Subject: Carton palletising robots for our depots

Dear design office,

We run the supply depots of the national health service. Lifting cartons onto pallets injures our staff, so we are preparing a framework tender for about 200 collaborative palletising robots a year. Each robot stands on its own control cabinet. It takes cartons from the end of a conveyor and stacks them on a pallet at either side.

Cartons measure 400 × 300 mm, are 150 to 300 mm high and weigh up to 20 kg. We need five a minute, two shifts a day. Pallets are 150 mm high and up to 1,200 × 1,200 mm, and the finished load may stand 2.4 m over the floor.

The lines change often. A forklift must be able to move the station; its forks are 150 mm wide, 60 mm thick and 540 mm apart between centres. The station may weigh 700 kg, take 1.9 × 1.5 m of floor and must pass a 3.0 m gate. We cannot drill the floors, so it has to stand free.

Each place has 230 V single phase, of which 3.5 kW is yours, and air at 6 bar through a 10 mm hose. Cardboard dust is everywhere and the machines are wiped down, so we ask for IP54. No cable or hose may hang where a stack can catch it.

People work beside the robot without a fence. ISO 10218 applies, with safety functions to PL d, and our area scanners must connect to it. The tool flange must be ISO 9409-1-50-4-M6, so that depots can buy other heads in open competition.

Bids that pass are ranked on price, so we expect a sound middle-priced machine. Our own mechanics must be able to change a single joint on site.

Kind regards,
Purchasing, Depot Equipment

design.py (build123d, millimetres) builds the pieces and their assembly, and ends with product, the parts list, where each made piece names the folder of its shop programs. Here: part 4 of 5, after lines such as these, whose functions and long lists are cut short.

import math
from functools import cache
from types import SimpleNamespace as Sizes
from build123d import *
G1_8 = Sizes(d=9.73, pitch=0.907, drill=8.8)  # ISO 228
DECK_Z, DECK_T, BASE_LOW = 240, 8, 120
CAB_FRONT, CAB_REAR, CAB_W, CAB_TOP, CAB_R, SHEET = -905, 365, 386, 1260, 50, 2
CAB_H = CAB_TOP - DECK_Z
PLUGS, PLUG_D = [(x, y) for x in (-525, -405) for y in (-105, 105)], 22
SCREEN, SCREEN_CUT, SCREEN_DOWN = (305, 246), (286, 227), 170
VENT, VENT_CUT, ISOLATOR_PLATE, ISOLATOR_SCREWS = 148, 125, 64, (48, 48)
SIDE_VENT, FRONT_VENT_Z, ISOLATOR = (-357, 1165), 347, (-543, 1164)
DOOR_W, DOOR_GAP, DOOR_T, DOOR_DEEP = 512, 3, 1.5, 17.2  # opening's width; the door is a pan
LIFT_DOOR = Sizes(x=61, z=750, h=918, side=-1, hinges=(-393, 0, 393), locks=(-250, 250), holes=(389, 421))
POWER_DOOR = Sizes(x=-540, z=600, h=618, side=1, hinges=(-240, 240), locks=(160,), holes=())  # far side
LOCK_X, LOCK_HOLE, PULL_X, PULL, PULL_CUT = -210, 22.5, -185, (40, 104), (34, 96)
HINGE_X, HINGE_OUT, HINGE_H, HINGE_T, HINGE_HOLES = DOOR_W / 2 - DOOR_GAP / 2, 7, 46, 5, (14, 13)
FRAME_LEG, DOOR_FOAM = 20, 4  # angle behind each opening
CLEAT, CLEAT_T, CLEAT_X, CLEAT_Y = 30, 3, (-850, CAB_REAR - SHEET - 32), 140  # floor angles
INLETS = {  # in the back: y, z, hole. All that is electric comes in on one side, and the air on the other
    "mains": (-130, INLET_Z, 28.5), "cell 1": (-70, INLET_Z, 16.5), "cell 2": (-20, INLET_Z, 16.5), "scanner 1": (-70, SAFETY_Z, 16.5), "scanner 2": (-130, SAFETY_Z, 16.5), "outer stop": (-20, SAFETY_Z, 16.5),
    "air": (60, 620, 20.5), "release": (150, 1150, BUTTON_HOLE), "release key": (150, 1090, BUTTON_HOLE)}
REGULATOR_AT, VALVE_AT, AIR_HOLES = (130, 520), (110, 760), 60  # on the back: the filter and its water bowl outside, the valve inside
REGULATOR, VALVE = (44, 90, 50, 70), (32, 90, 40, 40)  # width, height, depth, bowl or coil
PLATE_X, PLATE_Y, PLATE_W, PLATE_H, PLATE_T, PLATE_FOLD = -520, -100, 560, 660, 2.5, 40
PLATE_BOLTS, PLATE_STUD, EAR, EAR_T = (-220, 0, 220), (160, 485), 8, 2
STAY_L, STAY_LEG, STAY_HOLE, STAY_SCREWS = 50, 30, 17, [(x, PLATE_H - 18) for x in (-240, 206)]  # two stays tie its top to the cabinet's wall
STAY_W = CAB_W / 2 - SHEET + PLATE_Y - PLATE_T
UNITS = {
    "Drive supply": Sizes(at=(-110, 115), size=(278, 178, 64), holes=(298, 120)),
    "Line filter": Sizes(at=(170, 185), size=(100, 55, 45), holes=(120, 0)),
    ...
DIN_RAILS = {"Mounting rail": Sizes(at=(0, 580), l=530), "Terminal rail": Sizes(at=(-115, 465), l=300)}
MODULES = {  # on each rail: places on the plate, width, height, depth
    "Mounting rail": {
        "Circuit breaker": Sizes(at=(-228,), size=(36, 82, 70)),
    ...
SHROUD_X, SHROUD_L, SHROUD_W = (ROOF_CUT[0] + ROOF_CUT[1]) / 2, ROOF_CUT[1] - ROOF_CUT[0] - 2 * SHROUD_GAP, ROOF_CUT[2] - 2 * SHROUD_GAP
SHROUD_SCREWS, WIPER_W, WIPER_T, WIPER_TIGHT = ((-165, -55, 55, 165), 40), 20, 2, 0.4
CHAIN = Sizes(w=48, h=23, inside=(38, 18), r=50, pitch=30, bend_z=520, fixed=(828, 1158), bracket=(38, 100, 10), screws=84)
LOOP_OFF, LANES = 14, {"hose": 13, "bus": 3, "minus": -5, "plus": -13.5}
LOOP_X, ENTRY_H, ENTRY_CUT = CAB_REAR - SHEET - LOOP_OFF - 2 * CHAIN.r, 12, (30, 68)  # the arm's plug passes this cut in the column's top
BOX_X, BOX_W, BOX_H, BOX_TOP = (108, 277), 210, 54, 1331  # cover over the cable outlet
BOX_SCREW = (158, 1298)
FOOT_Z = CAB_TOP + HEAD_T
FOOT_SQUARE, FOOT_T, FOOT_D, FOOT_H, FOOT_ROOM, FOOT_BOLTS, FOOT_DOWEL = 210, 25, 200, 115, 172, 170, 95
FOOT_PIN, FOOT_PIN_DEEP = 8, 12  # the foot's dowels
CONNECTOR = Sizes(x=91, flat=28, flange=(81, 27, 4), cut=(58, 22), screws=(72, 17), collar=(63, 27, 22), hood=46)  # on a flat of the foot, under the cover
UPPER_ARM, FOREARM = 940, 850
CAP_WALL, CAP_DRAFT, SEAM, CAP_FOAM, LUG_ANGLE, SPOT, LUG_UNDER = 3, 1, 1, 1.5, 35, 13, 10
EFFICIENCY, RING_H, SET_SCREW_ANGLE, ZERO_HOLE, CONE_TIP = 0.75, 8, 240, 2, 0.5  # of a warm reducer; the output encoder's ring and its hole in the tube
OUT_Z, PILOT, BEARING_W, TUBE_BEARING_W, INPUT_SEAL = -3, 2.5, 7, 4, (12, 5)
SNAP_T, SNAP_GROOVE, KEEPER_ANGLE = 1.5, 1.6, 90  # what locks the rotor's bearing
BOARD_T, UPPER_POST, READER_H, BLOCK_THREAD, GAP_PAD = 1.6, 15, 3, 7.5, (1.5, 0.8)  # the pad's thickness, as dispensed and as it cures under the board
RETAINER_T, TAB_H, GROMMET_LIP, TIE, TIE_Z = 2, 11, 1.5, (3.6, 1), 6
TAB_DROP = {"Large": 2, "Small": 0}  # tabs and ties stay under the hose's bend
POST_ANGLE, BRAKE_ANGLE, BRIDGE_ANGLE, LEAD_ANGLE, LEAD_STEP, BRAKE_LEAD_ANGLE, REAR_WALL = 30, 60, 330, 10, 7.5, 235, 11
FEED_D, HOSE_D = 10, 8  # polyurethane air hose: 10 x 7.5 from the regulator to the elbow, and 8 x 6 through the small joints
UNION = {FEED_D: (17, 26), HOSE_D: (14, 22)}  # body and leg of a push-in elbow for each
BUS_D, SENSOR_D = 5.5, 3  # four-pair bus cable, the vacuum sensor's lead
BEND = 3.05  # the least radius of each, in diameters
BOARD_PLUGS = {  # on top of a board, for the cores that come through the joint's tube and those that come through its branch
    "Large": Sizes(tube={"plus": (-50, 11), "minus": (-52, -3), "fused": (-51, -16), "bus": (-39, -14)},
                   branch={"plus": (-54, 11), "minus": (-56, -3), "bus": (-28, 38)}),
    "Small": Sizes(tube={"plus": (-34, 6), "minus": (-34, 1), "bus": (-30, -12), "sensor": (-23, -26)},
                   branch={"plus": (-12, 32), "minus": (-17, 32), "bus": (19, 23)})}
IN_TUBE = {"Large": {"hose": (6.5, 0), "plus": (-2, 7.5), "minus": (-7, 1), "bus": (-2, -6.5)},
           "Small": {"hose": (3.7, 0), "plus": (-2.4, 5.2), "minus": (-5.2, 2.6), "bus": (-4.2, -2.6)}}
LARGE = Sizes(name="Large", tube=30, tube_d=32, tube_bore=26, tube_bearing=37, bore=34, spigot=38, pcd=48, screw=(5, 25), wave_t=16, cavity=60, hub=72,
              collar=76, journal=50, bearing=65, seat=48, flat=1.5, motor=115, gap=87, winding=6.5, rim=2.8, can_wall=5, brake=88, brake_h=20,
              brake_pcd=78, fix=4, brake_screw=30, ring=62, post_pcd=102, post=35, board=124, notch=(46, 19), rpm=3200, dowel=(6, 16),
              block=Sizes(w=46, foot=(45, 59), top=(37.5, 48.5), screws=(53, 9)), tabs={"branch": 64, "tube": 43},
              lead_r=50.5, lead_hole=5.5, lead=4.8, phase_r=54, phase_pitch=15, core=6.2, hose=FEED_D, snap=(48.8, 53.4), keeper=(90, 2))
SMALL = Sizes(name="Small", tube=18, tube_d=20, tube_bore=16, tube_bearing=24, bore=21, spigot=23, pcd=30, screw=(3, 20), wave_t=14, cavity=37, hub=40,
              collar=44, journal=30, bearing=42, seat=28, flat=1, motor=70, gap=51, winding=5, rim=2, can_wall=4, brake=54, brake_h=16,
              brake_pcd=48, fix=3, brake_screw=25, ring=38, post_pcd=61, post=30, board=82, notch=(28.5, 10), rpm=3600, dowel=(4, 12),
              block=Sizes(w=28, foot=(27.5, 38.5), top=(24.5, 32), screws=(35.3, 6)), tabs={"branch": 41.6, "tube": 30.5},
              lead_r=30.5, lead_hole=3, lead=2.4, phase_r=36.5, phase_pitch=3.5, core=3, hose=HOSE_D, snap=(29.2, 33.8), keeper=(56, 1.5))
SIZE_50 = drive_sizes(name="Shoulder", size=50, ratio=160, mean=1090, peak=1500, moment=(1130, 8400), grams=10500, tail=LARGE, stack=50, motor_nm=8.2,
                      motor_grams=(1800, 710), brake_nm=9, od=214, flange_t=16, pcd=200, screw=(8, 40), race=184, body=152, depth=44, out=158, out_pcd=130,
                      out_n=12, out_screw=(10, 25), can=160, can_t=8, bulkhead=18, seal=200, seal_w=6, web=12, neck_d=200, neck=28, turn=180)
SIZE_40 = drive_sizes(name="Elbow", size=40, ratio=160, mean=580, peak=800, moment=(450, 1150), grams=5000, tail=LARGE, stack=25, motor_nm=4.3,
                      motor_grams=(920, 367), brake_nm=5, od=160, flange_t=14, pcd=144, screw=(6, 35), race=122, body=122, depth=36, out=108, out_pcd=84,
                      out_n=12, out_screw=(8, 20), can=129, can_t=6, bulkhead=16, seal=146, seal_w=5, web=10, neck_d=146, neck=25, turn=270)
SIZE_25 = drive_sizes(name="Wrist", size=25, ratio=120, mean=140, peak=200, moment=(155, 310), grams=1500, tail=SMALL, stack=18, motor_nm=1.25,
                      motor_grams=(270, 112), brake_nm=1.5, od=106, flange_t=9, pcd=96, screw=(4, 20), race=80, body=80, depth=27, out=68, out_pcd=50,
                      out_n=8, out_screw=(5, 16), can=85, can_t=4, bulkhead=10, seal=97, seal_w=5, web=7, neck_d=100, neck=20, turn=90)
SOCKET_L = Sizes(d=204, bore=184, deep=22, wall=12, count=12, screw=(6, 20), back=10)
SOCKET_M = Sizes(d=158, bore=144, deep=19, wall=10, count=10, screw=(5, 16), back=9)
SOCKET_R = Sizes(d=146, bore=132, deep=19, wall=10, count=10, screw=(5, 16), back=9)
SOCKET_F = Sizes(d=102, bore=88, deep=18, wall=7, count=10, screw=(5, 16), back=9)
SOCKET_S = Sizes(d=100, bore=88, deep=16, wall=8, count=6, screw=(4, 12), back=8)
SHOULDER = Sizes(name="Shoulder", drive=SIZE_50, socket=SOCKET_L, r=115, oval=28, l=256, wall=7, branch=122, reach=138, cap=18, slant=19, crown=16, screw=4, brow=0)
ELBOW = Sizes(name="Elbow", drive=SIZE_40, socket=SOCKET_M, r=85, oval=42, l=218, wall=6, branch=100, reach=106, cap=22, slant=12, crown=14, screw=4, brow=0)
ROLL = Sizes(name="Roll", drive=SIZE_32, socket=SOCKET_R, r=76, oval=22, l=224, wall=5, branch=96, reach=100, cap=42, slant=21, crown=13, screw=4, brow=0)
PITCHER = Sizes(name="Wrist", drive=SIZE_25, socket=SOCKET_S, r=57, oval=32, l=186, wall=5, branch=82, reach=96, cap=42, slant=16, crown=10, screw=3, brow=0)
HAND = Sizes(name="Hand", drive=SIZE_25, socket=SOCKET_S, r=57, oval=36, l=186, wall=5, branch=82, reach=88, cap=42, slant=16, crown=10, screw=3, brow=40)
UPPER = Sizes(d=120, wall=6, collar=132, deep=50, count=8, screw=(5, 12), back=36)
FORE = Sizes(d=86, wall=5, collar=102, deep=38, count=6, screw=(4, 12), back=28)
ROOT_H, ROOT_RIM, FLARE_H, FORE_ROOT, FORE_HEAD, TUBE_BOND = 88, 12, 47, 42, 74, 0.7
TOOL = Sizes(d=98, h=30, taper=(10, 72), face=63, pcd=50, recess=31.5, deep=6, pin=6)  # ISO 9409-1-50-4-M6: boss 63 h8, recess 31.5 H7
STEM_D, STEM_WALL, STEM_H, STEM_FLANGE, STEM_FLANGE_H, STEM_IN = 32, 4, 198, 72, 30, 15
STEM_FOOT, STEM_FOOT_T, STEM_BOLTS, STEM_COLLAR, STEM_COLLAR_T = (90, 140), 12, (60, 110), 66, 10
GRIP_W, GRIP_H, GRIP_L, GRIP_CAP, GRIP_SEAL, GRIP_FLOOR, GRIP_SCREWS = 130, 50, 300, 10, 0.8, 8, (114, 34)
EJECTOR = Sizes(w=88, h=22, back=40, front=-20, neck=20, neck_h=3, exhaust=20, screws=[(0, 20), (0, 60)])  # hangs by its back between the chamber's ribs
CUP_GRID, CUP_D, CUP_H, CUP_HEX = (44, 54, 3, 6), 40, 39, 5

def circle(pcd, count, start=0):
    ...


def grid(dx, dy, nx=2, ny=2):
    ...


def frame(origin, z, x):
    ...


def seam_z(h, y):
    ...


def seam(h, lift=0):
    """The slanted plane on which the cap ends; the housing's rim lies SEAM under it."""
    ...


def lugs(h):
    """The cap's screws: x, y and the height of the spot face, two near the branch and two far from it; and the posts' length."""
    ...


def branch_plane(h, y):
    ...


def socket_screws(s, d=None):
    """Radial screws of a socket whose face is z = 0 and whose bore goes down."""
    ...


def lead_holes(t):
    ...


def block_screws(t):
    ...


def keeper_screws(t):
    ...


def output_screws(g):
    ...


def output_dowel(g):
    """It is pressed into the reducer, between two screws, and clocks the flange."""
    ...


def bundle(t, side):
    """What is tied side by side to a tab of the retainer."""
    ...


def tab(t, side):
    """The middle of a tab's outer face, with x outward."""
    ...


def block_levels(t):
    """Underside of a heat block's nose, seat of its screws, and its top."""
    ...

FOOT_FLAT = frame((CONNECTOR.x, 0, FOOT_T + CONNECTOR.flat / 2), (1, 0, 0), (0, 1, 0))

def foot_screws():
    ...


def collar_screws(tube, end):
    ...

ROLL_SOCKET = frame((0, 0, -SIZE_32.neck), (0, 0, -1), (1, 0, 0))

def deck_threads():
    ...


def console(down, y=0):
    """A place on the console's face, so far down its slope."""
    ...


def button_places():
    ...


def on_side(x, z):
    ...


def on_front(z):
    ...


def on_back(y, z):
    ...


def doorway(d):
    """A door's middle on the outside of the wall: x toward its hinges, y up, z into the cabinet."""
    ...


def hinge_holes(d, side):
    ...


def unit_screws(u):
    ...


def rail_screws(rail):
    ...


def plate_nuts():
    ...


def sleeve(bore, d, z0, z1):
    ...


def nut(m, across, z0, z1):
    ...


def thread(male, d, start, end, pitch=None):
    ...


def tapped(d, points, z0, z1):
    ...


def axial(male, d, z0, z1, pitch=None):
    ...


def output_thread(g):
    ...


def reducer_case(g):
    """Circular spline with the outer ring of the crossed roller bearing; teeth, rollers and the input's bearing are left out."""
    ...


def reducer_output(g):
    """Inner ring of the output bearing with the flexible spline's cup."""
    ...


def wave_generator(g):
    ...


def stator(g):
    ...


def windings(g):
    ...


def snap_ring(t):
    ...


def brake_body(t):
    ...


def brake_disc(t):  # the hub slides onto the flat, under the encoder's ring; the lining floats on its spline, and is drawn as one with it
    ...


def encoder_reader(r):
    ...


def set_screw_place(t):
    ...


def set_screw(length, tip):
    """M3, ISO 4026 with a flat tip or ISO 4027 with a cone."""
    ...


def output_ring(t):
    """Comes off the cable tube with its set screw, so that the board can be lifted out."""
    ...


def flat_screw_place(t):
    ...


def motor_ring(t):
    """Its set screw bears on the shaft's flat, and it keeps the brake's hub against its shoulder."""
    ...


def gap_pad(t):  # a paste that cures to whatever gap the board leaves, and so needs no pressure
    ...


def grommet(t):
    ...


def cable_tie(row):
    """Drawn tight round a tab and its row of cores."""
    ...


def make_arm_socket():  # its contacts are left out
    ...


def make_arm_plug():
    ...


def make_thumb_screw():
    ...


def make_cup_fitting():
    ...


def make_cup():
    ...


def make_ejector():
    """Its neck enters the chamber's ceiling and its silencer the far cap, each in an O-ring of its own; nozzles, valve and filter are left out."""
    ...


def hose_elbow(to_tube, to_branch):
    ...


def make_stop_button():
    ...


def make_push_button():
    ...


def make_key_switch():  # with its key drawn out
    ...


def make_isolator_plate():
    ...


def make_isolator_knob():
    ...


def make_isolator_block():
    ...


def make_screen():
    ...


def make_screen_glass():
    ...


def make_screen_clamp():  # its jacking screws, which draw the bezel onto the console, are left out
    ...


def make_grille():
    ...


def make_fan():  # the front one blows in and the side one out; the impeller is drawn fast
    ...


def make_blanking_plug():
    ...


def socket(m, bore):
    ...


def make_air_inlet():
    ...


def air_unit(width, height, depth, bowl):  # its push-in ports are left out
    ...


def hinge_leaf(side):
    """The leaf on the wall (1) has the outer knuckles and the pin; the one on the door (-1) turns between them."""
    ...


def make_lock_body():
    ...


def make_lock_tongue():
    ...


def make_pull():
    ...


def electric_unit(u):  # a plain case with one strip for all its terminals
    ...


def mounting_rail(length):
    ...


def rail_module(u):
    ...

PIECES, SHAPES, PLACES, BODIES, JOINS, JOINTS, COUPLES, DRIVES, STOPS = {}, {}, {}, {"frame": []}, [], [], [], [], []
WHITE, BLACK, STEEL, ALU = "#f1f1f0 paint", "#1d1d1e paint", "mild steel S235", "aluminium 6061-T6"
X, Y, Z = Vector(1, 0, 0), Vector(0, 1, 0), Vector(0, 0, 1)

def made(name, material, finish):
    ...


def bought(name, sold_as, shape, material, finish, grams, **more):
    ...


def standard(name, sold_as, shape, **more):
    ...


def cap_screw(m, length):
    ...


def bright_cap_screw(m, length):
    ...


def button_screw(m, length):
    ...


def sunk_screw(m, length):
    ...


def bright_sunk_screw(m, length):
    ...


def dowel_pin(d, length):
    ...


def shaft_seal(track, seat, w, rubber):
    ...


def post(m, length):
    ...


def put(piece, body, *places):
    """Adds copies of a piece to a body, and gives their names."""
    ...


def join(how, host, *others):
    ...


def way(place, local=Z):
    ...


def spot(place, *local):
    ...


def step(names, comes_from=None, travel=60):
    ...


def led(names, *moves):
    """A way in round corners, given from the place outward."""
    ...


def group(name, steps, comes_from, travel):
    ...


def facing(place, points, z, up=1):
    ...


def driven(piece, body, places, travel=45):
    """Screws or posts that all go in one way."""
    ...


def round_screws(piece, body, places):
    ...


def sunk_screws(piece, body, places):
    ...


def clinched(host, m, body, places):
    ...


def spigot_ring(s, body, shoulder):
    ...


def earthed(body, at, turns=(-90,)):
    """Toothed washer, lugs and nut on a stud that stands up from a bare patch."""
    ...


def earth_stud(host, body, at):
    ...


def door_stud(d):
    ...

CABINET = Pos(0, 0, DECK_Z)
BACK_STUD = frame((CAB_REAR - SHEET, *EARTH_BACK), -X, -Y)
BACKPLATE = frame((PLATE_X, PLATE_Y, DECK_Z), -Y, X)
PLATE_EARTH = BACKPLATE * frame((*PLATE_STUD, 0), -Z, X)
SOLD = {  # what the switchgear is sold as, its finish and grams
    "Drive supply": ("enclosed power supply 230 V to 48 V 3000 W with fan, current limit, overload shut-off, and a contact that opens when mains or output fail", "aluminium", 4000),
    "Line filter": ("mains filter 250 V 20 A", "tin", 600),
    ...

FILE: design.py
def lay_backplate():
    plate = put(made("Backplate", "galvanised steel DX51D", "zinc steel"), "frame", BACKPLATE)
    steps = [step(plate), clinched(plate, 4, "frame", facing(BACKPLATE, plate_nuts(), PLATE_T))]
    for name, u in UNITS.items():
        sold_as, finish, grams = SOLD[name]
        unit = bought(name, sold_as, lambda: electric_unit(u), "ABS V0" if "plastic" in finish else "aluminium", finish, grams)
        steps += [step(put(unit, "frame", BACKPLATE * Pos(*u.at)), Y), driven(button_screw(4, 8), "frame", facing(BACKPLATE, unit_screws(u), -EAR_T, -1))]
    steps += [driven(cap_screw(6, 12), "frame", facing(BACKPLATE, [PLATE_STUD], PLATE_T)), *earthed("frame", PLATE_EARTH, (0, 180))]
    for rail_name, r in DIN_RAILS.items():
        rail = put(bought(rail_name, f"mounting rail EN 60715 35 x 7.5, {r.l} long", lambda: mounting_rail(r.l), "steel", "zinc steel", round(0.35 * r.l)), "frame", BACKPLATE * Pos(*r.at))
        steps += [step(rail, Y), driven(button_screw(4, 6), "frame", facing(BACKPLATE, rail_screws(r), -1, -1))]
        for name, u in MODULES[rail_name].items():
            sold_as, finish, grams = SOLD[name]
            modules = put(bought(name, sold_as, lambda: rail_module(u), "PA6 V0", finish, grams), "frame", *[BACKPLATE * Pos(x, r.at[1]) for x in u.at])
            join("snap", rail, modules)
            steps.append(step(modules, Y))
    return group("backplate", steps, Z, 60) + [driven(cap_screw(8, 12), "frame", facing(Pos(), deck_threads()[4:], DECK_Z + PLATE_T))]


def panel_part(name, sold_as, shape, finish, grams, places, m=22, body="frame", sheet=SHEET):
    """Goes into its hole from outside, and takes its nut from inside."""
    part = bought(name, sold_as, shape, "PA6 V0" if "plastic" in finish else "brass", finish, grams, threads=axial(True, m, 0, -14, 1))
    lock = bought(f"Panel nut M{m}", f"panel nut M{m} x 1", lambda: nut(m, m + 5, 0, 4), "brass", "nickel", 6, threads=axial(False, m, 0, 4, 1))
    return [driven(part, body, places, 70), driven(lock, body, [at * frame((0, 0, -sheet), -Z, X) for at in places], 60)]


def lay_door(d, name):
    """Gives the steps that weld its frame into the wall, and those that hang it."""
    at, deep = CABINET * doorway(d), SHEET + FRAME_LEG
    out, steel = way(at, -Z), lambda piece: made(piece, STEEL, WHITE)
    rails = put(steel("Frame rail"), "frame", *[at * frame((0, s * (d.h / 2 + SHEET), deep), -Z, s * X) for s in (-1, 1)])
    posts = put(steel("Tall frame post" if d is LIFT_DOOR else "Short frame post"), "frame", *[at * frame((s * (DOOR_W / 2 + SHEET), 0, deep), -Z, -s * Y) for s in (-1, 1)])
    join("weld", ["Cabinet wall-1"], rails, posts)
    welded = [clinched(["Cabinet wall-1"], 4, "frame", facing(at, hinge_holes(d, 1), SHEET))] + [step([angle], -out, 30) for angle in rails + posts]
    foam = put(made(name.capitalize() + " gasket", "foam", "black foam"), "frame", at * Pos(0, 0, FRAME_LEG - DOOR_FOAM))
    join("glue", rails, foam)
    leaf = put(made(name.capitalize(), "steel DC01", WHITE), name, at)
    pull = put(bought("Door pull", "recessed snap-in pull 40 x 104", make_pull, "ABS", "#2a2a2c plastic", 22), name, at * Pos(PULL_X, 0))
    join("snap", leaf, pull)
    steps, locks = [step(leaf), clinched(leaf, 4, name, facing(at, hinge_holes(d, -1), DOOR_T)), *earth_stud(leaf, name, door_stud(d)), step(pull, out)], {}
    unit, hinges = "surface hinge 40 x 46, zinc die casting, with stop at 120 degrees", [at * Pos(HINGE_X, y) for y in d.hinges]
    screwed = lambda side, body: sunk_screws(sunk_screw(4, 10), body, facing(at, hinge_holes(d, side), -HINGE_T, -1))
    fixed = put(bought("Hinge wall leaf", unit, lambda: hinge_leaf(1), "zinc", "#dcdcdc paint", 38), "frame", *hinges)
    moving = put(bought("Hinge door leaf", unit, lambda: hinge_leaf(-1), "zinc", "#dcdcdc paint", 30), name, *hinges)
    steps += [step([a, b], out) for a, b in zip(fixed, moving)] + [screwed(-1, name)]
    unit = "quarter-turn cam lock M22, square key, 90 degree stops"
    for k, y in enumerate(d.locks):
        lock, turn = at * Pos(LOCK_X, y), f"{name} lock {k + 1}"
        case = put(bought("Lock body", unit, make_lock_body, "zinc", "chrome", 45, threads=axial(True, 22, 0, 16, 1)), name, lock)
        tongue = put(bought("Lock tongue", unit, make_lock_tongue, "steel", "zinc steel", 40), turn, lock)
        ring_nut = bought("Panel nut M22", "panel nut M22 x 1", lambda: nut(22, 27, 0, 4), "brass", "nickel", 6, threads=axial(False, 22, 0, 4, 1))
        steps += [step(case, out), driven(ring_nut, name, [lock * Pos(0, 0, DOOR_T)]), step(tongue, -out, 35)]
        JOINTS.append({"name": turn, "type": "hinge", "on": name, "moves": turn, "at": spot(lock, 0, 0, 0), "axis": list(-out), "range": [0, 90], "holds_by": case + tongue})
        locks[turn] = 90
    JOINTS.insert(len(JOINTS) - len(locks), {"name": name, "type": "hinge", "on": "frame", "moves": name, "at": spot(at, HINGE_X, 0, -HINGE_OUT), "axis": [0, 0, -1],
                                             "range": [0, 120], "after": locks, "holds_by": "hand"})
    hooked = {**led(["@" + name], 16 * way(at, X), 90 * out), "turn": {"at": spot(at, FRAME_LEG - SHEET - DOOR_W / 2, 0, deep), "axis": [0, 0, 1], "angle": 3}}
    return welded, [step(foam, out, 30), {"group": name, "steps": steps}, hooked, screwed(1, "frame")]


def lay_cabinet():
    sheet = lambda name, at: put(made(name, "steel DC01", WHITE), "frame", CABINET * at)
    wall, roof = sheet("Cabinet wall", Pos()), sheet("Cabinet roof", Pos())
    back = sheet("Cabinet back", frame((CAB_REAR - SHEET, 0, 0), X, Y))
    cleats = put(made("Floor cleat", STEEL, WHITE), "frame", *[frame((x, 0, DECK_Z), Z, -Y) for x in CLEAT_X])
    join("weld", wall, roof, back, cleats)
    join("weld", back, roof)
    (frames, hung), (far_frames, far_hung) = lay_door(LIFT_DOOR, "lift door"), lay_door(POWER_DOOR, "power door")
    steps = [step(wall), *frames, *far_frames, step(cleats, -Z), step(back, X), *earth_stud(back, "frame", BACK_STUD)]
    stays = put(made("Plate stay", "steel DC01", WHITE), "frame", *[BACKPLATE * frame((x, y + STAY_HOLE, PLATE_T + STAY_W / 2), -Y, -Z) for x, y in STAY_SCREWS])
    join("weld", wall, stays)
    for k, (stay, p) in enumerate(zip(stays, STAY_SCREWS)):
        steps += group(f"stay {k + 1}", [step([stay]), clinched([stay], 6, "frame", facing(BACKPLATE, [p], 2 * PLATE_T))], Z, CAB_H / 2)
    steps.append(step(roof, Z))
    wiper = put(made("Roof wiper", "rubber NBR", "black rubber"), "frame", Pos(SHROUD_X, 0, CAB_TOP - SHEET - WIPER_T))
    join("glue", roof, wiper)
    steps.append(step(wiper, -Z, CAB_H))

    at, unit = CABINET * console(SCREEN_DOWN), "touchscreen 12 inch, 24 V 12 W, with clamp frame"
    screen = put(bought("Screen", unit, make_screen, "ABS", "#3b3b3d plastic", 1500), "frame", at) + put(bought("Screen glass", unit, make_screen_glass, "glass", "#151516 plastic", 140), "frame", at)
    join("glue", screen[:1], screen[1:])
    steps += [step(screen, way(at)), led(put(bought("Screen clamp", unit, make_screen_clamp, "steel", "zinc steel", 250), "frame", at), 45 * way(at, -Z), 150 * X, -CAB_H * Z)]
    stop, *buttons = [CABINET * b for b in button_places()]
    steps += panel_part("Stop button", "emergency stop 22 mm, mushroom 40, twist release, 2 NC, 24 V", make_stop_button, "#c8201c plastic", 70, [stop])
    for colour, shade, at in zip(("Green", "Yellow", "Black"), ("#6fae3a", "#d9d545", "#1b1b1d"), buttons):
        steps += panel_part(f"{colour} button", f"push button 22 mm, {colour.lower()}, flush, 1 NO, 24 V", make_push_button, f"{shade} plastic", 35, [at])
    at, unit = CABINET * on_side(*ISOLATOR), "rotary handle for an isolator, plate 64, padlockable, with 90 degree detent and stops"
    handle = put(bought("Isolator plate", unit, make_isolator_plate, "PA6 V0", "#d2541c plastic", 30), "frame", at)
    handle += put(bought("Isolator knob", unit, make_isolator_knob, "PA6 V0", "#d01f1a plastic", 25), "isolator knob", at)
    block = bought("Isolator block", "isolator switch 3 poles 230 V 32 A, also rated for 24 V DC, for door mounting", make_isolator_block, "PA6 V0", "dark grey plastic", 150, threads=tapped(4, grid(*ISOLATOR_SCREWS), -SHEET, -SHEET - 12))
    steps += [step(handle, -Y), step(put(block, "frame", at), Y, 30), driven(button_screw(4, 16), "frame", facing(at, grid(*ISOLATOR_SCREWS), 4))]
    JOINTS.append({"name": "isolator", "type": "hinge", "on": "frame", "moves": "isolator knob", "at": spot(at, 0, 0, 0), "axis": [0, -1, 0], "range": [0, 90], "holds_by": handle})
    unit = "filter fan 148 x 148, 24 V 4 W, snap-in louvred grille"
    for at in (CABINET * on_front(FRONT_VENT_Z), CABINET * on_side(*SIDE_VENT)):
        grille = put(bought("Fan grille", unit, make_grille, "ABS", "#c9cacb plastic", 120), "frame", at)
        join("snap", wall, grille)
        steps.append(step(grille + put(bought("Fan", unit, make_fan, "PBT-GF30", "black plastic", 160), "frame", at), way(at)))
    plugs = put(bought("Blanking plug", "snap-in blanking plug for a 22 mm hole", make_blanking_plug, "PA6", "white plastic", 2), "frame", *facing(Pos(), PLUGS, CAB_TOP))
    join("snap", roof, plugs)
    inlet = lambda name: CABINET * on_back(*INLETS[name][:2])
    steps += [step(plugs, Z), *panel_part("Mains inlet", "circular mains inlet, 4 poles, 230 V 25 A", lambda: socket(28, 22), "nickel", 80, [inlet("mains")], 28),
              *panel_part("Air inlet", f"bulkhead push-in fitting {FEED_D} mm, 10 bar", make_air_inlet, "nickel", 45, [inlet("air")], 20),
              *panel_part("Photocell socket", "panel socket M12, 4 poles, 24 V", lambda: socket(16, 11), "nickel", 18, [inlet("cell 1"), inlet("cell 2")], 16),
              *panel_part("Safety socket", "panel socket M12, 8 poles, 24 V", lambda: socket(16, 11), "nickel", 18, [inlet("scanner 1"), inlet("scanner 2"), inlet("outer stop")], 16),
              *panel_part("Release button", "push button 22 mm, blue, flush, hold to run, 1 NO and 1 NC, 60 V 5 A", make_push_button, "#2456a6 plastic", 35, [inlet("release")]),
              *panel_part("Release key switch", "key switch 22 mm, spring return, 1 NO and 1 NC, 60 V 5 A", make_key_switch, "black plastic", 70, [inlet("release key")])]
    air = lambda name, sold_as, size, grams: bought(name, sold_as, lambda: air_unit(*size), "aluminium", "grey paint", grams, threads=tapped(5, grid(0, AIR_HOLES), -SHEET, -SHEET - 10))
    outside, inside = CABINET * on_back(*REGULATOR_AT) * frame((0, 0, -SHEET), -Z, -X), CABINET * on_back(*VALVE_AT)
    from_below = lambda names: led(names, -130 * X, -CAB_H * Z)
    steps += [step(put(air("Filter regulator", "filter regulator G1/4 with shut-off valve and drain, 10 bar", REGULATOR, 380), "frame", outside), X),
              from_below(put(button_screw(5, 10), "frame", *facing(outside, grid(0, AIR_HOLES), 0))),
              from_below(put(air("Air valve", "solenoid valve 3/2 G1/4, bistable, 24 V, 10 bar", VALVE, 260), "frame", inside)), driven(button_screw(5, 10), "frame", facing(inside, grid(0, AIR_HOLES), 0))]
    bolts = put(cap_screw(8, 12), "frame", *facing(Pos(), deck_threads()[:4], DECK_Z + CLEAT_T))
    through_doors = [led(bolts[:1], 110 * Z, 2 * CLEAT_Y * Y, 150 * X, 200 * Y), led(bolts[1:2], 110 * Z, 150 * X, 200 * Y), led(bolts[2:], 50 * Z, -80 * X, 80 * Z, -500 * Y)]
    through_doors.append(driven(button_screw(6, 12), "frame", facing(BACKPLATE, STAY_SCREWS, 0, -1), CAB_W))
    return group("cabinet", steps, Z, 1100) + through_doors + hung + far_hung


def bearing_pair(name, unit, bore, d, w, at, inside, outside):
    """Both rings of a sealed ball bearing, each on its body; its seals and balls are left out."""
    middle, grams = (bore + d) / 2, round((d * d - bore * bore) * w / 480, 1)
    inner = put(bought(f"{name} inner ring", unit, lambda: sleeve(bore, middle - 0.1, 0, w), "bearing steel", "bright steel", grams), inside, at)
    return inner, put(bought(f"{name} outer ring", unit, lambda: sleeve(middle + 0.1, d, 0, w), "bearing steel", "bright steel", grams), outside, at)

def lay_cartridge(name, g, at, case, output):
    """Reducer, motor, brake and board of a joint. Gives the steps, and the copies that the drive is named by."""
    t, rotor = g.tail, name + " rotor"
    up, here = way(at), lambda z=0: at * Pos(0, 0, z)
    unit = (f"strain wave reducer, high torque cup unit {g.size} with bored input, {g.ratio} to 1, {g.mean} N m mean, {g.peak} N m peak, "
            f"on a crossed roller bearing {g.race} for {g.moment[0]} N m of tilt")
    fixed = put(bought(f"Reducer {g.size} case", unit, lambda: reducer_case(g), "alloy steel", "grey steel", round(0.62 * g.grams)), case, at)
    cup = put(bought(f"Reducer {g.size} output", unit, lambda: reducer_output(g), "bearing steel", "bright steel", round(0.26 * g.grams),
                     threads=tapped(g.out_screw[0], output_screws(g), OUT_Z, OUT_Z + output_thread(g))), output, at)
    wave = put(bought(f"Reducer {g.size} wave generator", unit, lambda: wave_generator(g), "alloy steel", "bright steel", round(0.12 * g.grams)), rotor, at)
    pin = put(dowel_pin(*t.dowel), output, at * output_dowel(g) * Pos(0, 0, -t.dowel[1] / 2))
    # The grease stays in the reducer: this seal shuts the way to the motor, and the cable tube's sealed bearing the way through the shaft.
    seal = put(shaft_seal(t.collar, t.collar + INPUT_SEAL[0], INPUT_SEAL[1], "FKM"), case, *facing(at, [(0, 0)], g.back_z, -1))
    shaft = put(made(f"{g.name if t is LARGE else SIZE_25.name} rotor shaft", "steel C45", "bright steel"), rotor, here(g.back_z + 2))
    size = f"{t.motor}x{g.stack}"
    unit = f"frameless torque motor {t.motor} x {g.stack}, bore {t.hub}, {g.motor_nm} N m, wound for 48 V and {t.rpm} rpm"
    stack = put(bought(f"Stator {size}", unit, lambda: stator(g), "electrical steel", "grey steel", round(0.82 * g.motor_grams[0])), case, here(g.stack_z))
    coils = put(bought(f"Windings {size}", unit, lambda: windings(g), "copper", "copper", round(0.18 * g.motor_grams[0])), case, here(g.stack_z))
    magnets = put(bought(f"Rotor {size}", unit, lambda: sleeve(t.hub, t.gap - 1.2, -2, g.stack + 2), "steel with magnets", "nickel", g.motor_grams[1]), rotor, here(g.stack_z))
    unit = f"thin section bearing {t.journal} x {t.bearing} x {BEARING_W}, radial, sealed, clearance C3"
    inner, outer = bearing_pair(f"{t.name} bearing", unit, t.journal, t.bearing, BEARING_W, here(g.bearing_z), rotor, case)
    unit = f"thin section bearing {t.tube} x {t.tube_bearing} x {TUBE_BEARING_W}, radial, sealed, clearance C3"
    guide, guide_seat = bearing_pair(f"{t.name} tube bearing", unit, t.tube, t.tube_bearing, TUBE_BEARING_W, here(g.shaft_end - TUBE_BEARING_W), output, rotor)
    can = put(made(f"{g.name} motor can", ALU, "aluminium"), case, at)
    keeper = put(made(f"{t.name} bearing keeper", "stainless steel 304", "stainless steel"), case, here(g.bearing_z - t.keeper[1]))
    clip = put(bought(f"Snap ring {t.journal}", f"snap ring SW {t.journal} x {SNAP_T}, a circlip without lugs for shafts", lambda: snap_ring(t), "spring steel", "blackened steel",
                      round(t.journal / 12, 1)), rotor, here(g.bearing_z + BEARING_W))
    filled = [step(can), step(inner + outer, -up, 130), step(keeper, -up, 130),
              driven(button_screw(t.fix, 8), case, facing(at, keeper_screws(t), g.bearing_z - t.keeper[1], -1), 130), step(stack + coils, -up, 130)]
    unit = f"spring-applied flat brake {g.brake_nm} N m, 48 V to open and 24 V to hold, bored to order {t.seat} with a flat, {t.brake} x {t.brake_h}"
    brake_name = g.name if t is LARGE else t.name
    brake = put(bought(f"{brake_name} brake body", unit, lambda: brake_body(t), STEEL, "zinc steel", 520 if t is LARGE else 150), case, here(g.rear_z))
    disc = put(bought(f"{brake_name} brake disc", unit, lambda: brake_disc(t), "steel hub with linings", "black linings", 110 if t is LARGE else 35), rotor, here(g.rear_z))
    unit, grub, reach = f"magnetic encoder ring and reader {t.ring}, bore {t.seat}, absolute 17 bit, 3.3 V", flat_screw_place(t), (t.ring - t.seat) / 2 + t.flat
    fast = put(bought(f"{t.name} motor encoder ring", unit, lambda: motor_ring(t), STEEL, "blackened steel", round((t.ring ** 2 - t.seat ** 2) / 18),
                      threads=[thread(False, 3, spot(grub, 0, 0, 0), spot(grub, 0, 0, t.flat - reach))]), rotor, here(g.rear_z))
    grub_screw = standard(f"Set screw M3x{int(reach)}", f"ISO4026 M3x{int(reach)}", lambda: set_screw(int(reach), 2.3))
    readers = put(bought(f"{t.name} motor encoder reader", unit, lambda: encoder_reader((t.seat + t.ring) / 4), "PBT-GF30", "black plastic", 1), case, here(g.board_z - READER_H))
    readers += put(bought(f"{t.name} output encoder reader", output_encoder(t), lambda: encoder_reader(t.tube / 2 + 5), "PBT-GF30", "black plastic", 1), case, here(g.board_z + BOARD_T))
    board = put(made(f"{t.name} drive board", "FR4", "green"), case, here(g.board_z))
    under_bridge, (_, seat, top) = here(g.rear_z) * Rot(0, 0, BRIDGE_ANGLE), block_levels(t)
    block = put(made(f"{t.name} heat block", ALU, "aluminium"), case, under_bridge)
    pad = put(bought(f"{t.name} gap pad", f"thermal gap pad of two-part liquid filler, 6 W/mK, insulating, dispensed {GAP_PAD[0]} mm high and cured in place", lambda: gap_pad(t), "silicone", "grey rubber", round(t.block.w / 30, 1)), case, under_bridge * Pos(0, 0, top))
    posts = circle(t.post_pcd, 3, POST_ANGLE)
    steps = [step(fixed + cup + wave), step(pin, -up, 20), step(seal, up, 20), step(shaft, up), driven(cap_screw(*t.screw), rotor, facing(at, circle(t.pcd, 6), g.back_z + 2 - t.wave_t, -1), 100),
             step(magnets, up, 130), step(guide + guide_seat, up, 15), *group(f"{name} stator", filled, up, 170), step(clip, up), step(brake + disc, up),
             driven(cap_screw(t.fix, t.brake_screw), case, facing(at, circle(t.brake_pcd, 3, BRAKE_ANGLE), g.rear_z + t.brake_h)),
             step(fast, up), driven(grub_screw, rotor, [here(g.rear_z) * grub * Pos(0, 0, int(reach) - reach)], 12),
             step(block, up), driven(cap_screw(t.fix, t.brake_screw), case, facing(at, block_screws(t), g.rear_z + seat)), {"put": pad, "in_place": "poured"},
             driven(post(t.fix, t.post), case, facing(at, posts, g.rear_z)),
             *group(f"{name} board", [step(board), step(readers[:1], -up), step(readers[1:], up)], up, 40), driven(post(t.fix, UPPER_POST), case, facing(at, posts, g.board_z + BOARD_T))]
    join("press", fixed, seal)
    join("press", cup, pin)
    join("glue", shaft, magnets, guide_seat)
    join("press", shaft, inner)
    join("snap", shaft, clip)
    join("glue", can, stack, outer)
    join("glue", block, pad)
    join("solder", board, readers)
    return steps, stack + magnets, wave + cup


def output_encoder(t):
    return f"magnetic encoder ring and reader {t.tube + 16}, bore {t.tube}, absolute 19 bit, 3.3 V"


def lay_joint(name, h, at, case, output, flange_name, flange_finish, socket, speed, limits):
    """One joint module, built on the bench. case and output are the bodies that carry its housing and its output."""
    g, t, rotor = h.drive, h.drive.tail, name + " rotor"
    up, here, grub = way(at), lambda z=0: at * Pos(0, 0, z), set_screw_place(t)
    cartridge, motor, gears = lay_cartridge(name, g, at, case, output)
    shell = put(made(f"{h.name} housing", "aluminium A356", WHITE), case, at)
    seal = put(shaft_seal(g.seal, g.mouth, g.seal_w, "NBR"), case, here(0.5))
    flange = put(made(flange_name, ALU, flange_finish), output, at)
    tube = put(made(f"{g.name} cable tube", ALU, "aluminium"), output, at)
    slow = put(bought(f"{t.name} output encoder ring", output_encoder(t), lambda: output_ring(t), STEEL, "blackened steel", 1.6 * t.tube,
                      threads=[thread(False, 3, spot(grub, 0, 0, 0), spot(grub, 0, 0, -8))]), output, here(g.ring_z))
    cone = bought("Cone screw M3x8", "set screw ISO 4027 M3 x 8 with cone point", lambda: set_screw(8, CONE_TIP), "steel", "blackened steel", 0.3, threads=axial(True, 3, 0, -6.5))
    star = put(made(f"{t.name} retainer", "aluminium 5052-H32", "aluminium"), case, here(g.retainer_z))
    eye = put(bought(f"{t.name} grommet", f"rubber grommet, bore {t.tube_bore}, for a {t.tube_bore + 4} mm hole in {RETAINER_T} mm sheet", lambda: grommet(t), "rubber NBR", "black rubber", 2), case, here(g.retainer_z))
    ties = [put(bought(f"{t.name} {side} tie", f"cable tie {TIE[0]} x 100", lambda: cable_tie(bundle(t, side)), "PA6", "black plastic", 0.4), case, here(g.retainer_z + TIE_Z - TAB_DROP[t.name]) * tab(t, side)) for side in t.tabs]
    cord = [spigot_ring(socket, output, here(-g.neck))] if socket else []
    steps = [step(shell), *group(f"{name} cartridge", cartridge, -up, h.l), driven(cap_screw(*g.screw), case, facing(at, circle(g.pcd, 12, 15), g.flange_z, -1), 70), step(seal, -up),
             *group(f"{name} output", [step(flange), step(tube, up), *cord], -up, h.l), driven(cap_screw(*g.out_screw), output, facing(at, output_screws(g), OUT_Z - g.web, -1), 100),
             step(slow, up, 120), driven(cone, output, [here(g.ring_z) * grub * Pos(0, 0, (CONE_TIP - ZERO_HOLE) / 2)], 12),
             {"group": f"{name} retainer", "steps": [step(star), step(eye, up)]}, led([f"@{name} retainer"], 4 * way(at, -Y), 100 * up),
             driven(button_screw(t.fix, 8), case, facing(at, circle(t.post_pcd, 3, POST_ANGLE), g.retainer_z + RETAINER_T), 90)]
    join("press", shell, seal)
    join("glue", tube, flange)
    join("snap", star, eye)
    join("tie", star, *ties)

    spots, length = lugs(h)
    gasket = put(made(f"{h.name} gasket", "foam", "black foam"), case, at * seam(h, -SEAM).location)
    arch = put(made("Brow gasket", "foam", "black foam"), case, at * frame((0, h.brow, seam_z(h, h.brow)), -Y, X)) if h.brow else []
    join("glue", shell, gasket, arch)
    closing = [*[{"put": tie, "in_place": "tied"} for tie in ties], driven(post(h.screw, length), case, [at * Pos(*p) for p in spots[2:]], 30), step(gasket, up, 120), *[step([a], way(at, -Y), 5) for a in arch],
               step(put(made(f"{h.name} cap", "ABS V0", "#1d1d1e plastic"), case, at), up, 130),
               driven(cap_screw(h.screw, 10), case, facing(at, [p[:2] for p in spots], spots[0][2] + CAP_WALL), 80)]

    on_output = name in ("base", "shoulder")  # these two housings turn about their own output
    axis = {"at": spot(at, 0, 0, 0), "axis": [round(v) for v in up]}
    JOINTS.extend([{"name": name, "type": "hinge", "on": output if on_output else case, "moves": case if on_output else output, **axis, "range": limits},
                   {"name": rotor, "type": "hinge", "on": case, "moves": rotor, **axis}])
    COUPLES.append({"follows": rotor, "drive": name, "ratio": g.ratio if on_output else -g.ratio, "between": gears, "unit": True})
    DRIVES.append({"joint": name, "by": motor, "rated": g.rated, "peak": g.peak, "speed": speed, "brake": True})
    return steps, closing


def joint_frame(origin, axis, branch):
    return frame(origin, axis, branch.cross(axis))


BASE_Z = FOOT_Z + FOOT_H + SIZE_50.neck
SHOULDER_Z = BASE_Z + SHOULDER.branch
ELBOW_Z = SHOULDER_Z + UPPER_ARM
UPPER_Y = SHOULDER.reach + SIZE_50.neck + SHOULDER.branch
FORE_Y = UPPER_Y - ELBOW.branch - SIZE_40.neck - ROLL.reach
HAND_Y = FORE_Y + PITCHER.branch + SIZE_25.neck + HAND.reach
TOOL_Z = ELBOW_Z - HAND.branch - TOOL.h
J1 = joint_frame((0, 0, BASE_Z), Z, Y)
J2 = joint_frame((0, UPPER_Y - SHOULDER.branch, SHOULDER_Z), Y, Z)
J3 = joint_frame((0, UPPER_Y - ELBOW.branch, ELBOW_Z), Y, -Z)
J4 = joint_frame((ROLL.branch, FORE_Y, ELBOW_Z), -X, Y)
J5 = joint_frame((FOREARM, FORE_Y + PITCHER.branch, ELBOW_Z), -Y, -X)
J6 = joint_frame((FOREARM, HAND_Y, ELBOW_Z - HAND.branch), Z, -Y)


def crest(g, d):
    """How high a core rises to bend over between a joint's tabs, its tube and its plugs. Both hoses rise alike, so that their unions clear the cap."""
    return g.retainer_z + TAB_H + BEND * min(d, HOSE_D)


ARM = [Sizes(at=at, h=h, case=case, output=output, tube_hose=hose) for at, h, case, output, hose in (
    (J1, SHOULDER, "shoulder link", "lift", FEED_D), (J2, SHOULDER, "upper arm", "shoulder link", FEED_D), (J3, ELBOW, "upper arm", "elbow link", HOSE_D),
    (J4, ROLL, "elbow link", "forearm", HOSE_D), (J5, PITCHER, "forearm", "wrist link", HOSE_D), (J6, HAND, "wrist link", "hand", HOSE_D))]
ARM_INLET = Pos(0, 0, FOOT_Z) * FOOT_FLAT


def union(j):
    legs = j.tube_hose, j.h.drive.tail.hose
    name, grams = {(HOSE_D, HOSE_D): ("Hose elbow", 9), (HOSE_D, FEED_D): ("Reducing elbow", 13), (FEED_D, FEED_D): ("Feed elbow", 16)}[legs]
    sizes = " and ".join(map(str, sorted(set(legs))))
    return bought(name, f"push-in elbow union for {sizes} mm hose, 10 bar", lambda: hose_elbow(*legs), "PBT-GF30", "black plastic", grams)


def union_place(j):
    """Over the tube's mouth, with its free leg toward the tie."""
    t = j.h.drive.tail
    (x, y), (tied_x, tied_y) = IN_TUBE[t.name]["hose"], at_tab(t, "branch", "hose")
    return j.at * Pos(x, y, crest(j.h.drive, HOSE_D)) * Rot(0, 0, math.degrees(math.atan2(x - tied_x, tied_y - y)))


def lay_arm():
    silver, turn = "#d8d9db paint", [-180, 180]
    pins = put(dowel_pin(FOOT_PIN, 35), "lift", *facing(Pos(), [(0, -FOOT_DOWEL), (0, FOOT_DOWEL)], CAB_TOP - 10))
    join("press", ["Column top-1"], pins)
    plate, foot = put(made("Head plate", ALU, WHITE), "lift", Pos(0, 0, CAB_TOP)), put(made("Arm foot", "aluminium A356", BLACK), "lift", Pos(0, 0, FOOT_Z))
    rating = f"keyed modular connector, 2 x 70 A, 8 signal contacts and one {FEED_D} mm air coupling, 60 V, IP65"
    inlet = bought("Arm socket", f"bulkhead socket of a {rating}", make_arm_socket, "PA6-GF30 V0", "black plastic", 90)
    plug = put(bought("Arm plug", f"latching plug of a {rating}", make_arm_plug, "PA6-GF30 V0", "black plastic", 130), "lift", ARM_INLET)
    plugged = [driven(inlet, "lift", [ARM_INLET], 30), driven(cap_screw(3, 10), "lift", facing(ARM_INLET, grid(*CONNECTOR.screws), CONNECTOR.flange[2])), step(plug, X, 30)]
    join("snap", plugged[0]["put"], plug)
    cover = put(made("Cable cover", "steel DC01", BLACK), "lift", frame((0, 0, BOX_TOP), -Z, X))
    thumb = bought("Thumb screw", "knurled thumb screw M6 x 10, head 13 x 16", make_thumb_screw, "steel", "zinc steel", 18, threads=axial(True, 6, 0, -10))
    steps = [step(pins, Z), step(plate, Z), step(foot, Z), driven(bright_cap_screw(12, 55), "lift", facing(Pos(), grid(FOOT_BOLTS, FOOT_BOLTS), FOOT_Z + FOOT_T), 100), *plugged, step(cover, Z, 70),
             *[driven(thumb, "lift", [frame((BOX_SCREW[0], s * BOX_W / 2, BOX_SCREW[1]), s * Y, X)]) for s in (-1, 1)]]
    base, shoulder, elbow, roll, wrist, hand = modules = [
        lay_joint("base", SHOULDER, J1, "shoulder link", "lift", "Shoulder output flange", silver, SOCKET_L, 120, turn),
        lay_joint("shoulder", SHOULDER, J2, "upper arm", "shoulder link", "Shoulder output flange", silver, SOCKET_L, 120, turn),
        lay_joint("elbow", ELBOW, J3, "upper arm", "elbow link", "Elbow output flange", silver, SOCKET_R, 120, [-250, 70]),
        lay_joint("forearm roll", ROLL, J4, "elbow link", "forearm", "Roll output flange", BLACK, None, 120, turn),
        lay_joint("wrist pitch", PITCHER, J5, "forearm", "wrist link", "Wrist output flange", silver, SOCKET_S, 180, turn),
        lay_joint("flange", HAND, J6, "wrist link", "hand", "Tool flange", "aluminium", None, 180, turn)]
    face = lambda at, h: at * branch_plane(h, h.reach).location
    socket_steps = lambda at, h, body: round_screws(bright_sunk_screw(*h.socket.screw), body, [face(at, h) * p for p in socket_screws(h.socket)])
    collar_steps = lambda at, tube, end, body: round_screws(sunk_screw(*tube.screw), body, [at * p for p in collar_screws(tube, end)])
    steps += group("base joint", base[0], Z, 60) + round_screws(sunk_screw(*SOCKET_L.screw), "lift", [Pos(0, 0, FOOT_Z) * p for p in foot_screws()])
    steps += group("shoulder joint", shoulder[0], Y, 60) + socket_steps(J1, SHOULDER, "shoulder link")

    low, high = face(J2, SHOULDER), face(J3, ELBOW)
    root, head = put(made("Upper arm root", ALU, BLACK), "upper arm", low), put(made("Upper arm head", ALU, BLACK), "upper arm", high)
    tube = put(made("Upper arm tube", ALU, BLACK), "upper arm", low * Pos(0, 0, ROOT_H - UPPER.deep))
    join("glue", tube, root, head)
    steps += group("upper arm link", [step(root), step(tube, Z), *collar_steps(low, UPPER, ROOT_H, "upper arm"), step(head, Z), *collar_steps(high, UPPER, ROOT_H, "upper arm"),
                                      spigot_ring(SOCKET_L, "upper arm", low), spigot_ring(SOCKET_M, "upper arm", high)], Z, 60)
    steps += socket_steps(J2, SHOULDER, "upper arm") + group("elbow joint", elbow[0], Z, 60) + socket_steps(J3, ELBOW, "upper arm")
    steps += group("roll joint", roll[0], -Y, 60) + socket_steps(J4, ROLL, "elbow link")

    near, far = J4 * ROLL_SOCKET, face(J5, PITCHER)
    root, head = put(made("Forearm root", ALU, BLACK), "forearm", near), put(made("Forearm head", ALU, BLACK), "forearm", far)
    tube = put(made("Forearm tube", ALU, BLACK), "forearm", near * Pos(0, 0, FORE_ROOT - FORE.deep))
    join("glue", tube, root, head)
    steps += group("forearm link", [step(root), step(tube, X), *collar_steps(near, FORE, FORE_ROOT, "forearm"), step(head, X), *collar_steps(far, FORE, FORE_HEAD, "forearm"),
                                    spigot_ring(SOCKET_F, "forearm", near), spigot_ring(SOCKET_S, "forearm", far)], X, 60)
    steps += round_screws(sunk_screw(*SOCKET_F.screw), "forearm", [near * p for p in socket_screws(SOCKET_F)])
    steps += group("wrist joint", wrist[0], X, 60) + socket_steps(J5, PITCHER, "forearm") + group("hand joint", hand[0], Y, 60) + socket_steps(J6, HAND, "wrist link")
    steps += lay_gripper()  # the head brings its hose and its sensor's lead, which go up through the stem and end under the hand's cap
    # The hose parts under each cap, as the cores do, so that a joint or the head comes off alone.
    steps += [led(put(union(j), j.case, union_place(j)), 10 * way(j.at, -Y), 60 * way(j.at)) for j in ARM]
    return steps + [s for _, closing in modules for s in closing]


STEM = Pos(FOREARM, HAND_Y, TOOL_Z) * Rot(0, 0, 180)
GRIPPER = Pos(FOREARM, HAND_Y, TOOL_Z - STEM_H - GRIP_H / 2)


def lay_gripper():
    """The stem is of steel, since every carton bends its welds to and fro."""
    flange = put(made("Stem flange", STEEL, "zinc steel"), "hand", STEM)
    tube = put(made("Stem tube", STEEL, "zinc steel"), "hand", STEM * Pos(0, 0, 2 - STEM_H))
    disc = put(made("Stem collar", STEEL, "zinc steel"), "hand", STEM * Pos(0, 0, STEM_FOOT_T - STEM_H))
    pin = put(dowel_pin(TOOL.pin, 14), "hand", STEM * Pos(TOOL.pcd / 2, 0, -8))
    join("weld", tube, flange, disc)
    join("press", flange, pin)
    steps = group("stem", [step(tube), step(flange, Z), step(disc, -Z), step(pin, Z)], -Z, 40)
    steps += [led(put(cap_screw(6, 30), "hand", *facing(STEM, [p], -20, -1)), -45 * Z, 5 * way(STEM, Vector(*p))) for p in circle(TOOL.pcd, 4, 45)]
    # A carton leaks 5 Nl/min a cup, 90 in all. Four nozzles still draw 92 at 0.6 bar, where each cup holds 42 N. They suit what the hoses leave of a 5 bar supply.
    unit = "vacuum ejector with four three-stage low-pressure nozzles, 1300 Nl/min free and 92 Nl/min at 0.6 bar, for 450 Nl/min of air at 3.5 bar, with filter, quick release valve, vacuum sensor and silencer"
    ejector = bought("Ejector", unit, make_ejector, "PA6-GF30", "black plastic", 450,
                     threads=tapped(4, EJECTOR.screws, GRIP_H / 2 - GRIP_FLOOR, GRIP_H / 2 - GRIP_FLOOR - 10))
    head = [step(put(made("Gripper body", "aluminium 6063-T6", "#d4d5d7 paint"), "hand", GRIPPER)), led(put(ejector, "hand", GRIPPER), -(EJECTOR.neck_h + 0.5) * Z, 200 * Y),
            sunk_screws(bright_sunk_screw(4, 16), "hand", facing(GRIPPER, EJECTOR.screws, GRIP_H / 2))]
    for s, name, paint in ((-1, "Gripper cap", "#2f6c9e paint"), (1, "Exhaust cap", "#d4d5d7 paint")):
        end = GRIPPER * frame((0, s * GRIP_L / 2, 0), s * Y, -s * X)
        head += [step(put(made("Gripper gasket", "rubber NBR", "black rubber"), "hand", end), s * Y), step(put(made(name, ALU, paint), "hand", end * Pos(0, 0, GRIP_SEAL)), s * Y),
                 driven(bright_cap_screw(5, 16), "hand", facing(end, grid(*GRIP_SCREWS), GRIP_SEAL + GRIP_CAP - 5.2))]
    unit = "bellows suction cup 40 mm, 1.5 long folds, polyurethane, G1/8 male with flow valve, 42 N"
    for at in facing(GRIPPER, grid(*CUP_GRID), -GRIP_H / 2):
        head.append(step(put(bought("Cup fitting", unit, make_cup_fitting, "brass", "nickel", 12, threads=axial(True, G1_8.d, 0, 7.5, G1_8.pitch)), "hand", at)
                         + put(bought("Cup", unit, make_cup, "TPU", "#1f548c rubber", 9), "hand", at), -Z, 20))
    head += [step(put(made("Stem foot", ALU, "aluminium"), "hand", STEM * Pos(0, 0, -STEM_H)), Z), driven(bright_cap_screw(6, 20), "hand", facing(GRIPPER, grid(*STEM_BOLTS), GRIP_H / 2 + STEM_FOOT_T))]
    steps += group("gripper", head, -Z, 40)
    return steps + [led(put(bright_cap_screw(6, 20), "hand", *facing(STEM, [p], STEM_FOOT_T + STEM_COLLAR_T - STEM_H)), 45 * Z, 5 * way(STEM, Vector(*p))) for p in circle(TOOL.pcd, 4, 45)]


# ================================================================ cables and hoses
LANE, RISE, WIRE_Y, WIRE_X = 170, 16, 160, -200  # how far wires run off the backplate and rise from a terminal; where they pass the lift, and turn in
JACKET, HOSE, EARTH = "black rubber", "blue plastic", "green plastic"
CORES = {"plus": "red rubber", "minus": "black rubber", "bus": "grey rubber"}


def along(body, place, *points):
    return [(body, (place * Pos(*p)).position) for p in points]


def fixed(*points):
    return along("frame", Pos(), *points)


def cable(d, finish, corners):
    """Runs straight from corner to corner, and round each in a bend."""
    ways = [(b - a).normalized() for (_, a), (_, b) in zip(corners, corners[1:])]
    stations = [(*corners[0], ways[0])]
    for (body, corner), before, after in zip(corners[1:], ways, ways[1:]):
        reach = (CHAIN.r if body == "chain bend" else BEND * d) * math.tan(math.radians(before.get_angle(after) / 2))
        stations += [(body, corner - before * reach, before), (body, corner + after * reach, after)]
    stations.append((*corners[-1], ways[-1]))
    apart = [s for s, following in zip(stations, stations[1:]) if (following[1] - s[1]).length > 1.5] + stations[-1:]
    return {"d": d, "finish": finish, "through": [[body, [round(v, 2) for v in p], [round(v, 4) for v in heading]] for body, p, heading in apart]}


def at_tab(t, side, kind):
    """Where a core is tied."""
    row = bundle(t, side)
    before = sum(list(row.values())[:list(row).index(kind)])
    return tuple((tab(t, side) * Pos(row[kind] / 2, before + row[kind] / 2 - sum(row.values()) / 2)).position)[:2]


def mouth(j, kind):
    """Where a core enters a joint's tube at the output flange."""
    return along(j.output, j.at, (*IN_TUBE[j.h.drive.tail.name][kind], j.h.drive.tube_z[0] - 6))


def seen_from(j, corners):
    return tuple(Plane(j.at).to_local_coords(corners[0][1]))


def board_to_mouth(j, kind, d, plug=None, lane=None):
    """Up from its plug to the tie, over, and down the tube: from the tie on, the core is free to twist."""
    g, t = j.h.drive, j.h.drive.tail
    tied, top = at_tab(t, "tube", kind), crest(g, d)
    return along(j.case, j.at, (*BOARD_PLUGS[t.name].tube[plug or kind], g.board_z + BOARD_T + 3), (*tied, g.retainer_z), (*tied, top), (*IN_TUBE[t.name][lane or kind], top)) + mouth(j, lane or kind)


def over_to_branch(j, kind, d, start, target):
    """From above start over to the tie, and down to the branch."""
    tied, top = at_tab(j.h.drive.tail, "branch", kind), crest(j.h.drive, d)
    return along(j.case, j.at, (*start, top), (*tied, top), (*tied, seen_from(j, target)[2]))


def board_to_branch(j, kind, d, target):
    plug = BOARD_PLUGS[j.h.drive.tail.name].branch[kind]
    return along(j.case, j.at, (*plug, j.h.drive.board_z + BOARD_T + 3)) + over_to_branch(j, kind, d, plug, target)


def union_to_mouth(j):
    return along(j.case, union_place(j), (0, 0, -UNION[j.tube_hose][0] / 2)) + mouth(j, "hose")


def union_to_branch(j, target):
    d = j.h.drive.tail.hose
    return along(j.case, union_place(j), (0, UNION[d][0] / 2, 0)) + over_to_branch(j, "hose", d, (0, 0), target)[1:]


def plug_to_back(kind):
    """From the arm's plug down through the column's top, round the chain, and up out of its fixed end.

    Each line leaves there a little higher than the one that it has to pass."""
    y, z, x, low = LANES[kind], ARM_INLET.position.Z, LOOP_X + 2 * CHAIN.r, CHAIN.bend_z - CHAIN.r
    return (along("lift", ARM_INLET, (y, 0, CONNECTOR.collar[2] + CONNECTOR.hood - 10)) + along("lift", Pos(), (LOOP_X, y, z))
            + along("chain bend", Pos(), (LOOP_X, y, low), (x, y, low)) + fixed((x, y, CHAIN.fixed[1] + 58 - y)))


def mouth_to_socket(kind):
    z = ARM_INLET.position.Z
    return along("lift", Pos(), (*IN_TUBE["Large"][kind], z), (FOOT_D / 4, LANES[kind], z)) + along("lift", ARM_INLET, (LANES[kind], 0, -14))


def joint_leads(j):
    """The motor's leads come up through the board's notch and arch over to its top; the brake's loop round to a plug under its rim."""
    g, t = j.h.drive, j.h.drive.tail
    runs, top, side = [], g.retainer_z + BEND * t.lead + 1, t.notch[1] / 2 - t.lead / 2 - 0.5
    for k, hole in zip((-1, 0, 1), lead_holes(t)):
        notch = tuple(Vector(t.notch[0] + t.lead / 2 + 3, k * side).rotate(Axis.Z, LEAD_ANGLE))[:2]
        end = tuple(Vector(t.phase_r, k * t.phase_pitch).rotate(Axis.Z, BRIDGE_ANGLE))[:2]
        runs.append(cable(t.lead, "orange plastic", along(j.case, j.at, (*hole, g.bearing_z - 3), (*hole, g.rear_z + 5), (*notch, g.board_z - 5), (*notch, top), (*end, top), (*end, g.board_z + BOARD_T + 3))))
    low, high, out = g.rear_z + t.brake_h / 2, g.board_z - 2, t.board / 2 + 7
    for y, colour in ((-0.7, "red plastic"), (0.7, "black plastic")):
        runs.append(cable(1.2, colour, along(j.case, j.at * Rot(0, 0, BRAKE_LEAD_ANGLE), (t.brake / 2, y, low), (out, y, low), (out, y, high), (t.board / 2 - 4, y, high))))
    return runs


def arm_cables():
    """Two loose cores and the bus cable from the foot's socket on from board to board; the air hose from union to union; the vacuum sensor's lead."""
    base, shoulder, elbow, roll, wrist, hand = ARM
    upper = {kind: along("upper arm", J2, (x, UPPER_ARM / 2, SHOULDER.branch + y)) for kind, (x, y) in IN_TUBE["Large"].items()}
    runs = [run for j in ARM for run in joint_leads(j)]
    for kind, finish in CORES.items():
        thick, thin = bundle(LARGE, "tube")[kind], bundle(SMALL, "tube")[kind]
        runs += [cable(thick, finish, board_to_mouth(base, kind, thick) + mouth_to_socket(kind)),
                 cable(thick, finish, board_to_branch(base, kind, thick, mouth(shoulder, kind)) + board_to_mouth(shoulder, kind, thick)[::-1]),
                 cable(thick, finish, board_to_branch(shoulder, kind, thick, upper[kind]) + upper[kind] + board_to_branch(elbow, kind, thick, upper[kind])[::-1])]
        for a, b in ((elbow, roll), (roll, wrist), (wrist, hand)):
            start = board_to_mouth(a, kind, thin, "fused" if a is elbow and kind == "plus" else kind)
            runs.append(cable(thin, finish, start + board_to_branch(b, kind, thin, mouth(a, kind))[::-1]))
    in_head = lambda kind, deep: along("hand", STEM, (*IN_TUBE["Small"][kind], -STEM_H - GRIP_FLOOR + EJECTOR.neck_h - deep))
    hoses = [(FEED_D, union_to_mouth(base) + mouth_to_socket("hose")), (FEED_D, union_to_branch(shoulder, upper["hose"]) + upper["hose"] + union_to_branch(elbow, upper["hose"])[::-1])]
    hoses += [(a.tube_hose, union_to_mouth(a) + union_to_branch(b, mouth(a, "hose"))[::-1]) for a, b in ((shoulder, base), (elbow, roll), (roll, wrist), (wrist, hand))]
    hoses.append((HOSE_D, union_to_mouth(hand) + in_head("hose", 16)))
    return runs + [cable(d, HOSE, hose) for d, hose in hoses] + [cable(SENSOR_D, "grey rubber", board_to_mouth(hand, "bus", SENSOR_D, "sensor", "plus") + in_head("plus", 0))]


def air_lines():
    """The shop's hose goes into the filter regulator; from there the air passes the back, the valve and the chain."""
    (y, z), (inlet_y, inlet_z, _), (valve_y, valve_z) = REGULATOR_AT, INLETS["air"], VALVE_AT
    outer, inner, chain = CAB_REAR + REGULATOR[2] / 2, CAB_REAR - SHEET - VALVE[2] / 2, plug_to_back("hose")
    x, _, over = chain[-1][1]
    supply = fixed((outer, y - REGULATOR[0] / 2, z), (outer, inlet_y, z), (outer + 38, inlet_y, inlet_z), (CAB_REAR + 2, inlet_y, inlet_z))
    onward = fixed((CAB_REAR - 10, inlet_y, inlet_z), (inner - 52, inlet_y, inlet_z), (inner, inlet_y, valve_z), (inner, valve_y - VALVE[0] / 2, valve_z))
    return [cable(FEED_D, HOSE, hose) for hose in (supply, onward, chain + fixed((x, valve_y, over), (x, valve_y, valve_z + VALVE[1] / 2)))]
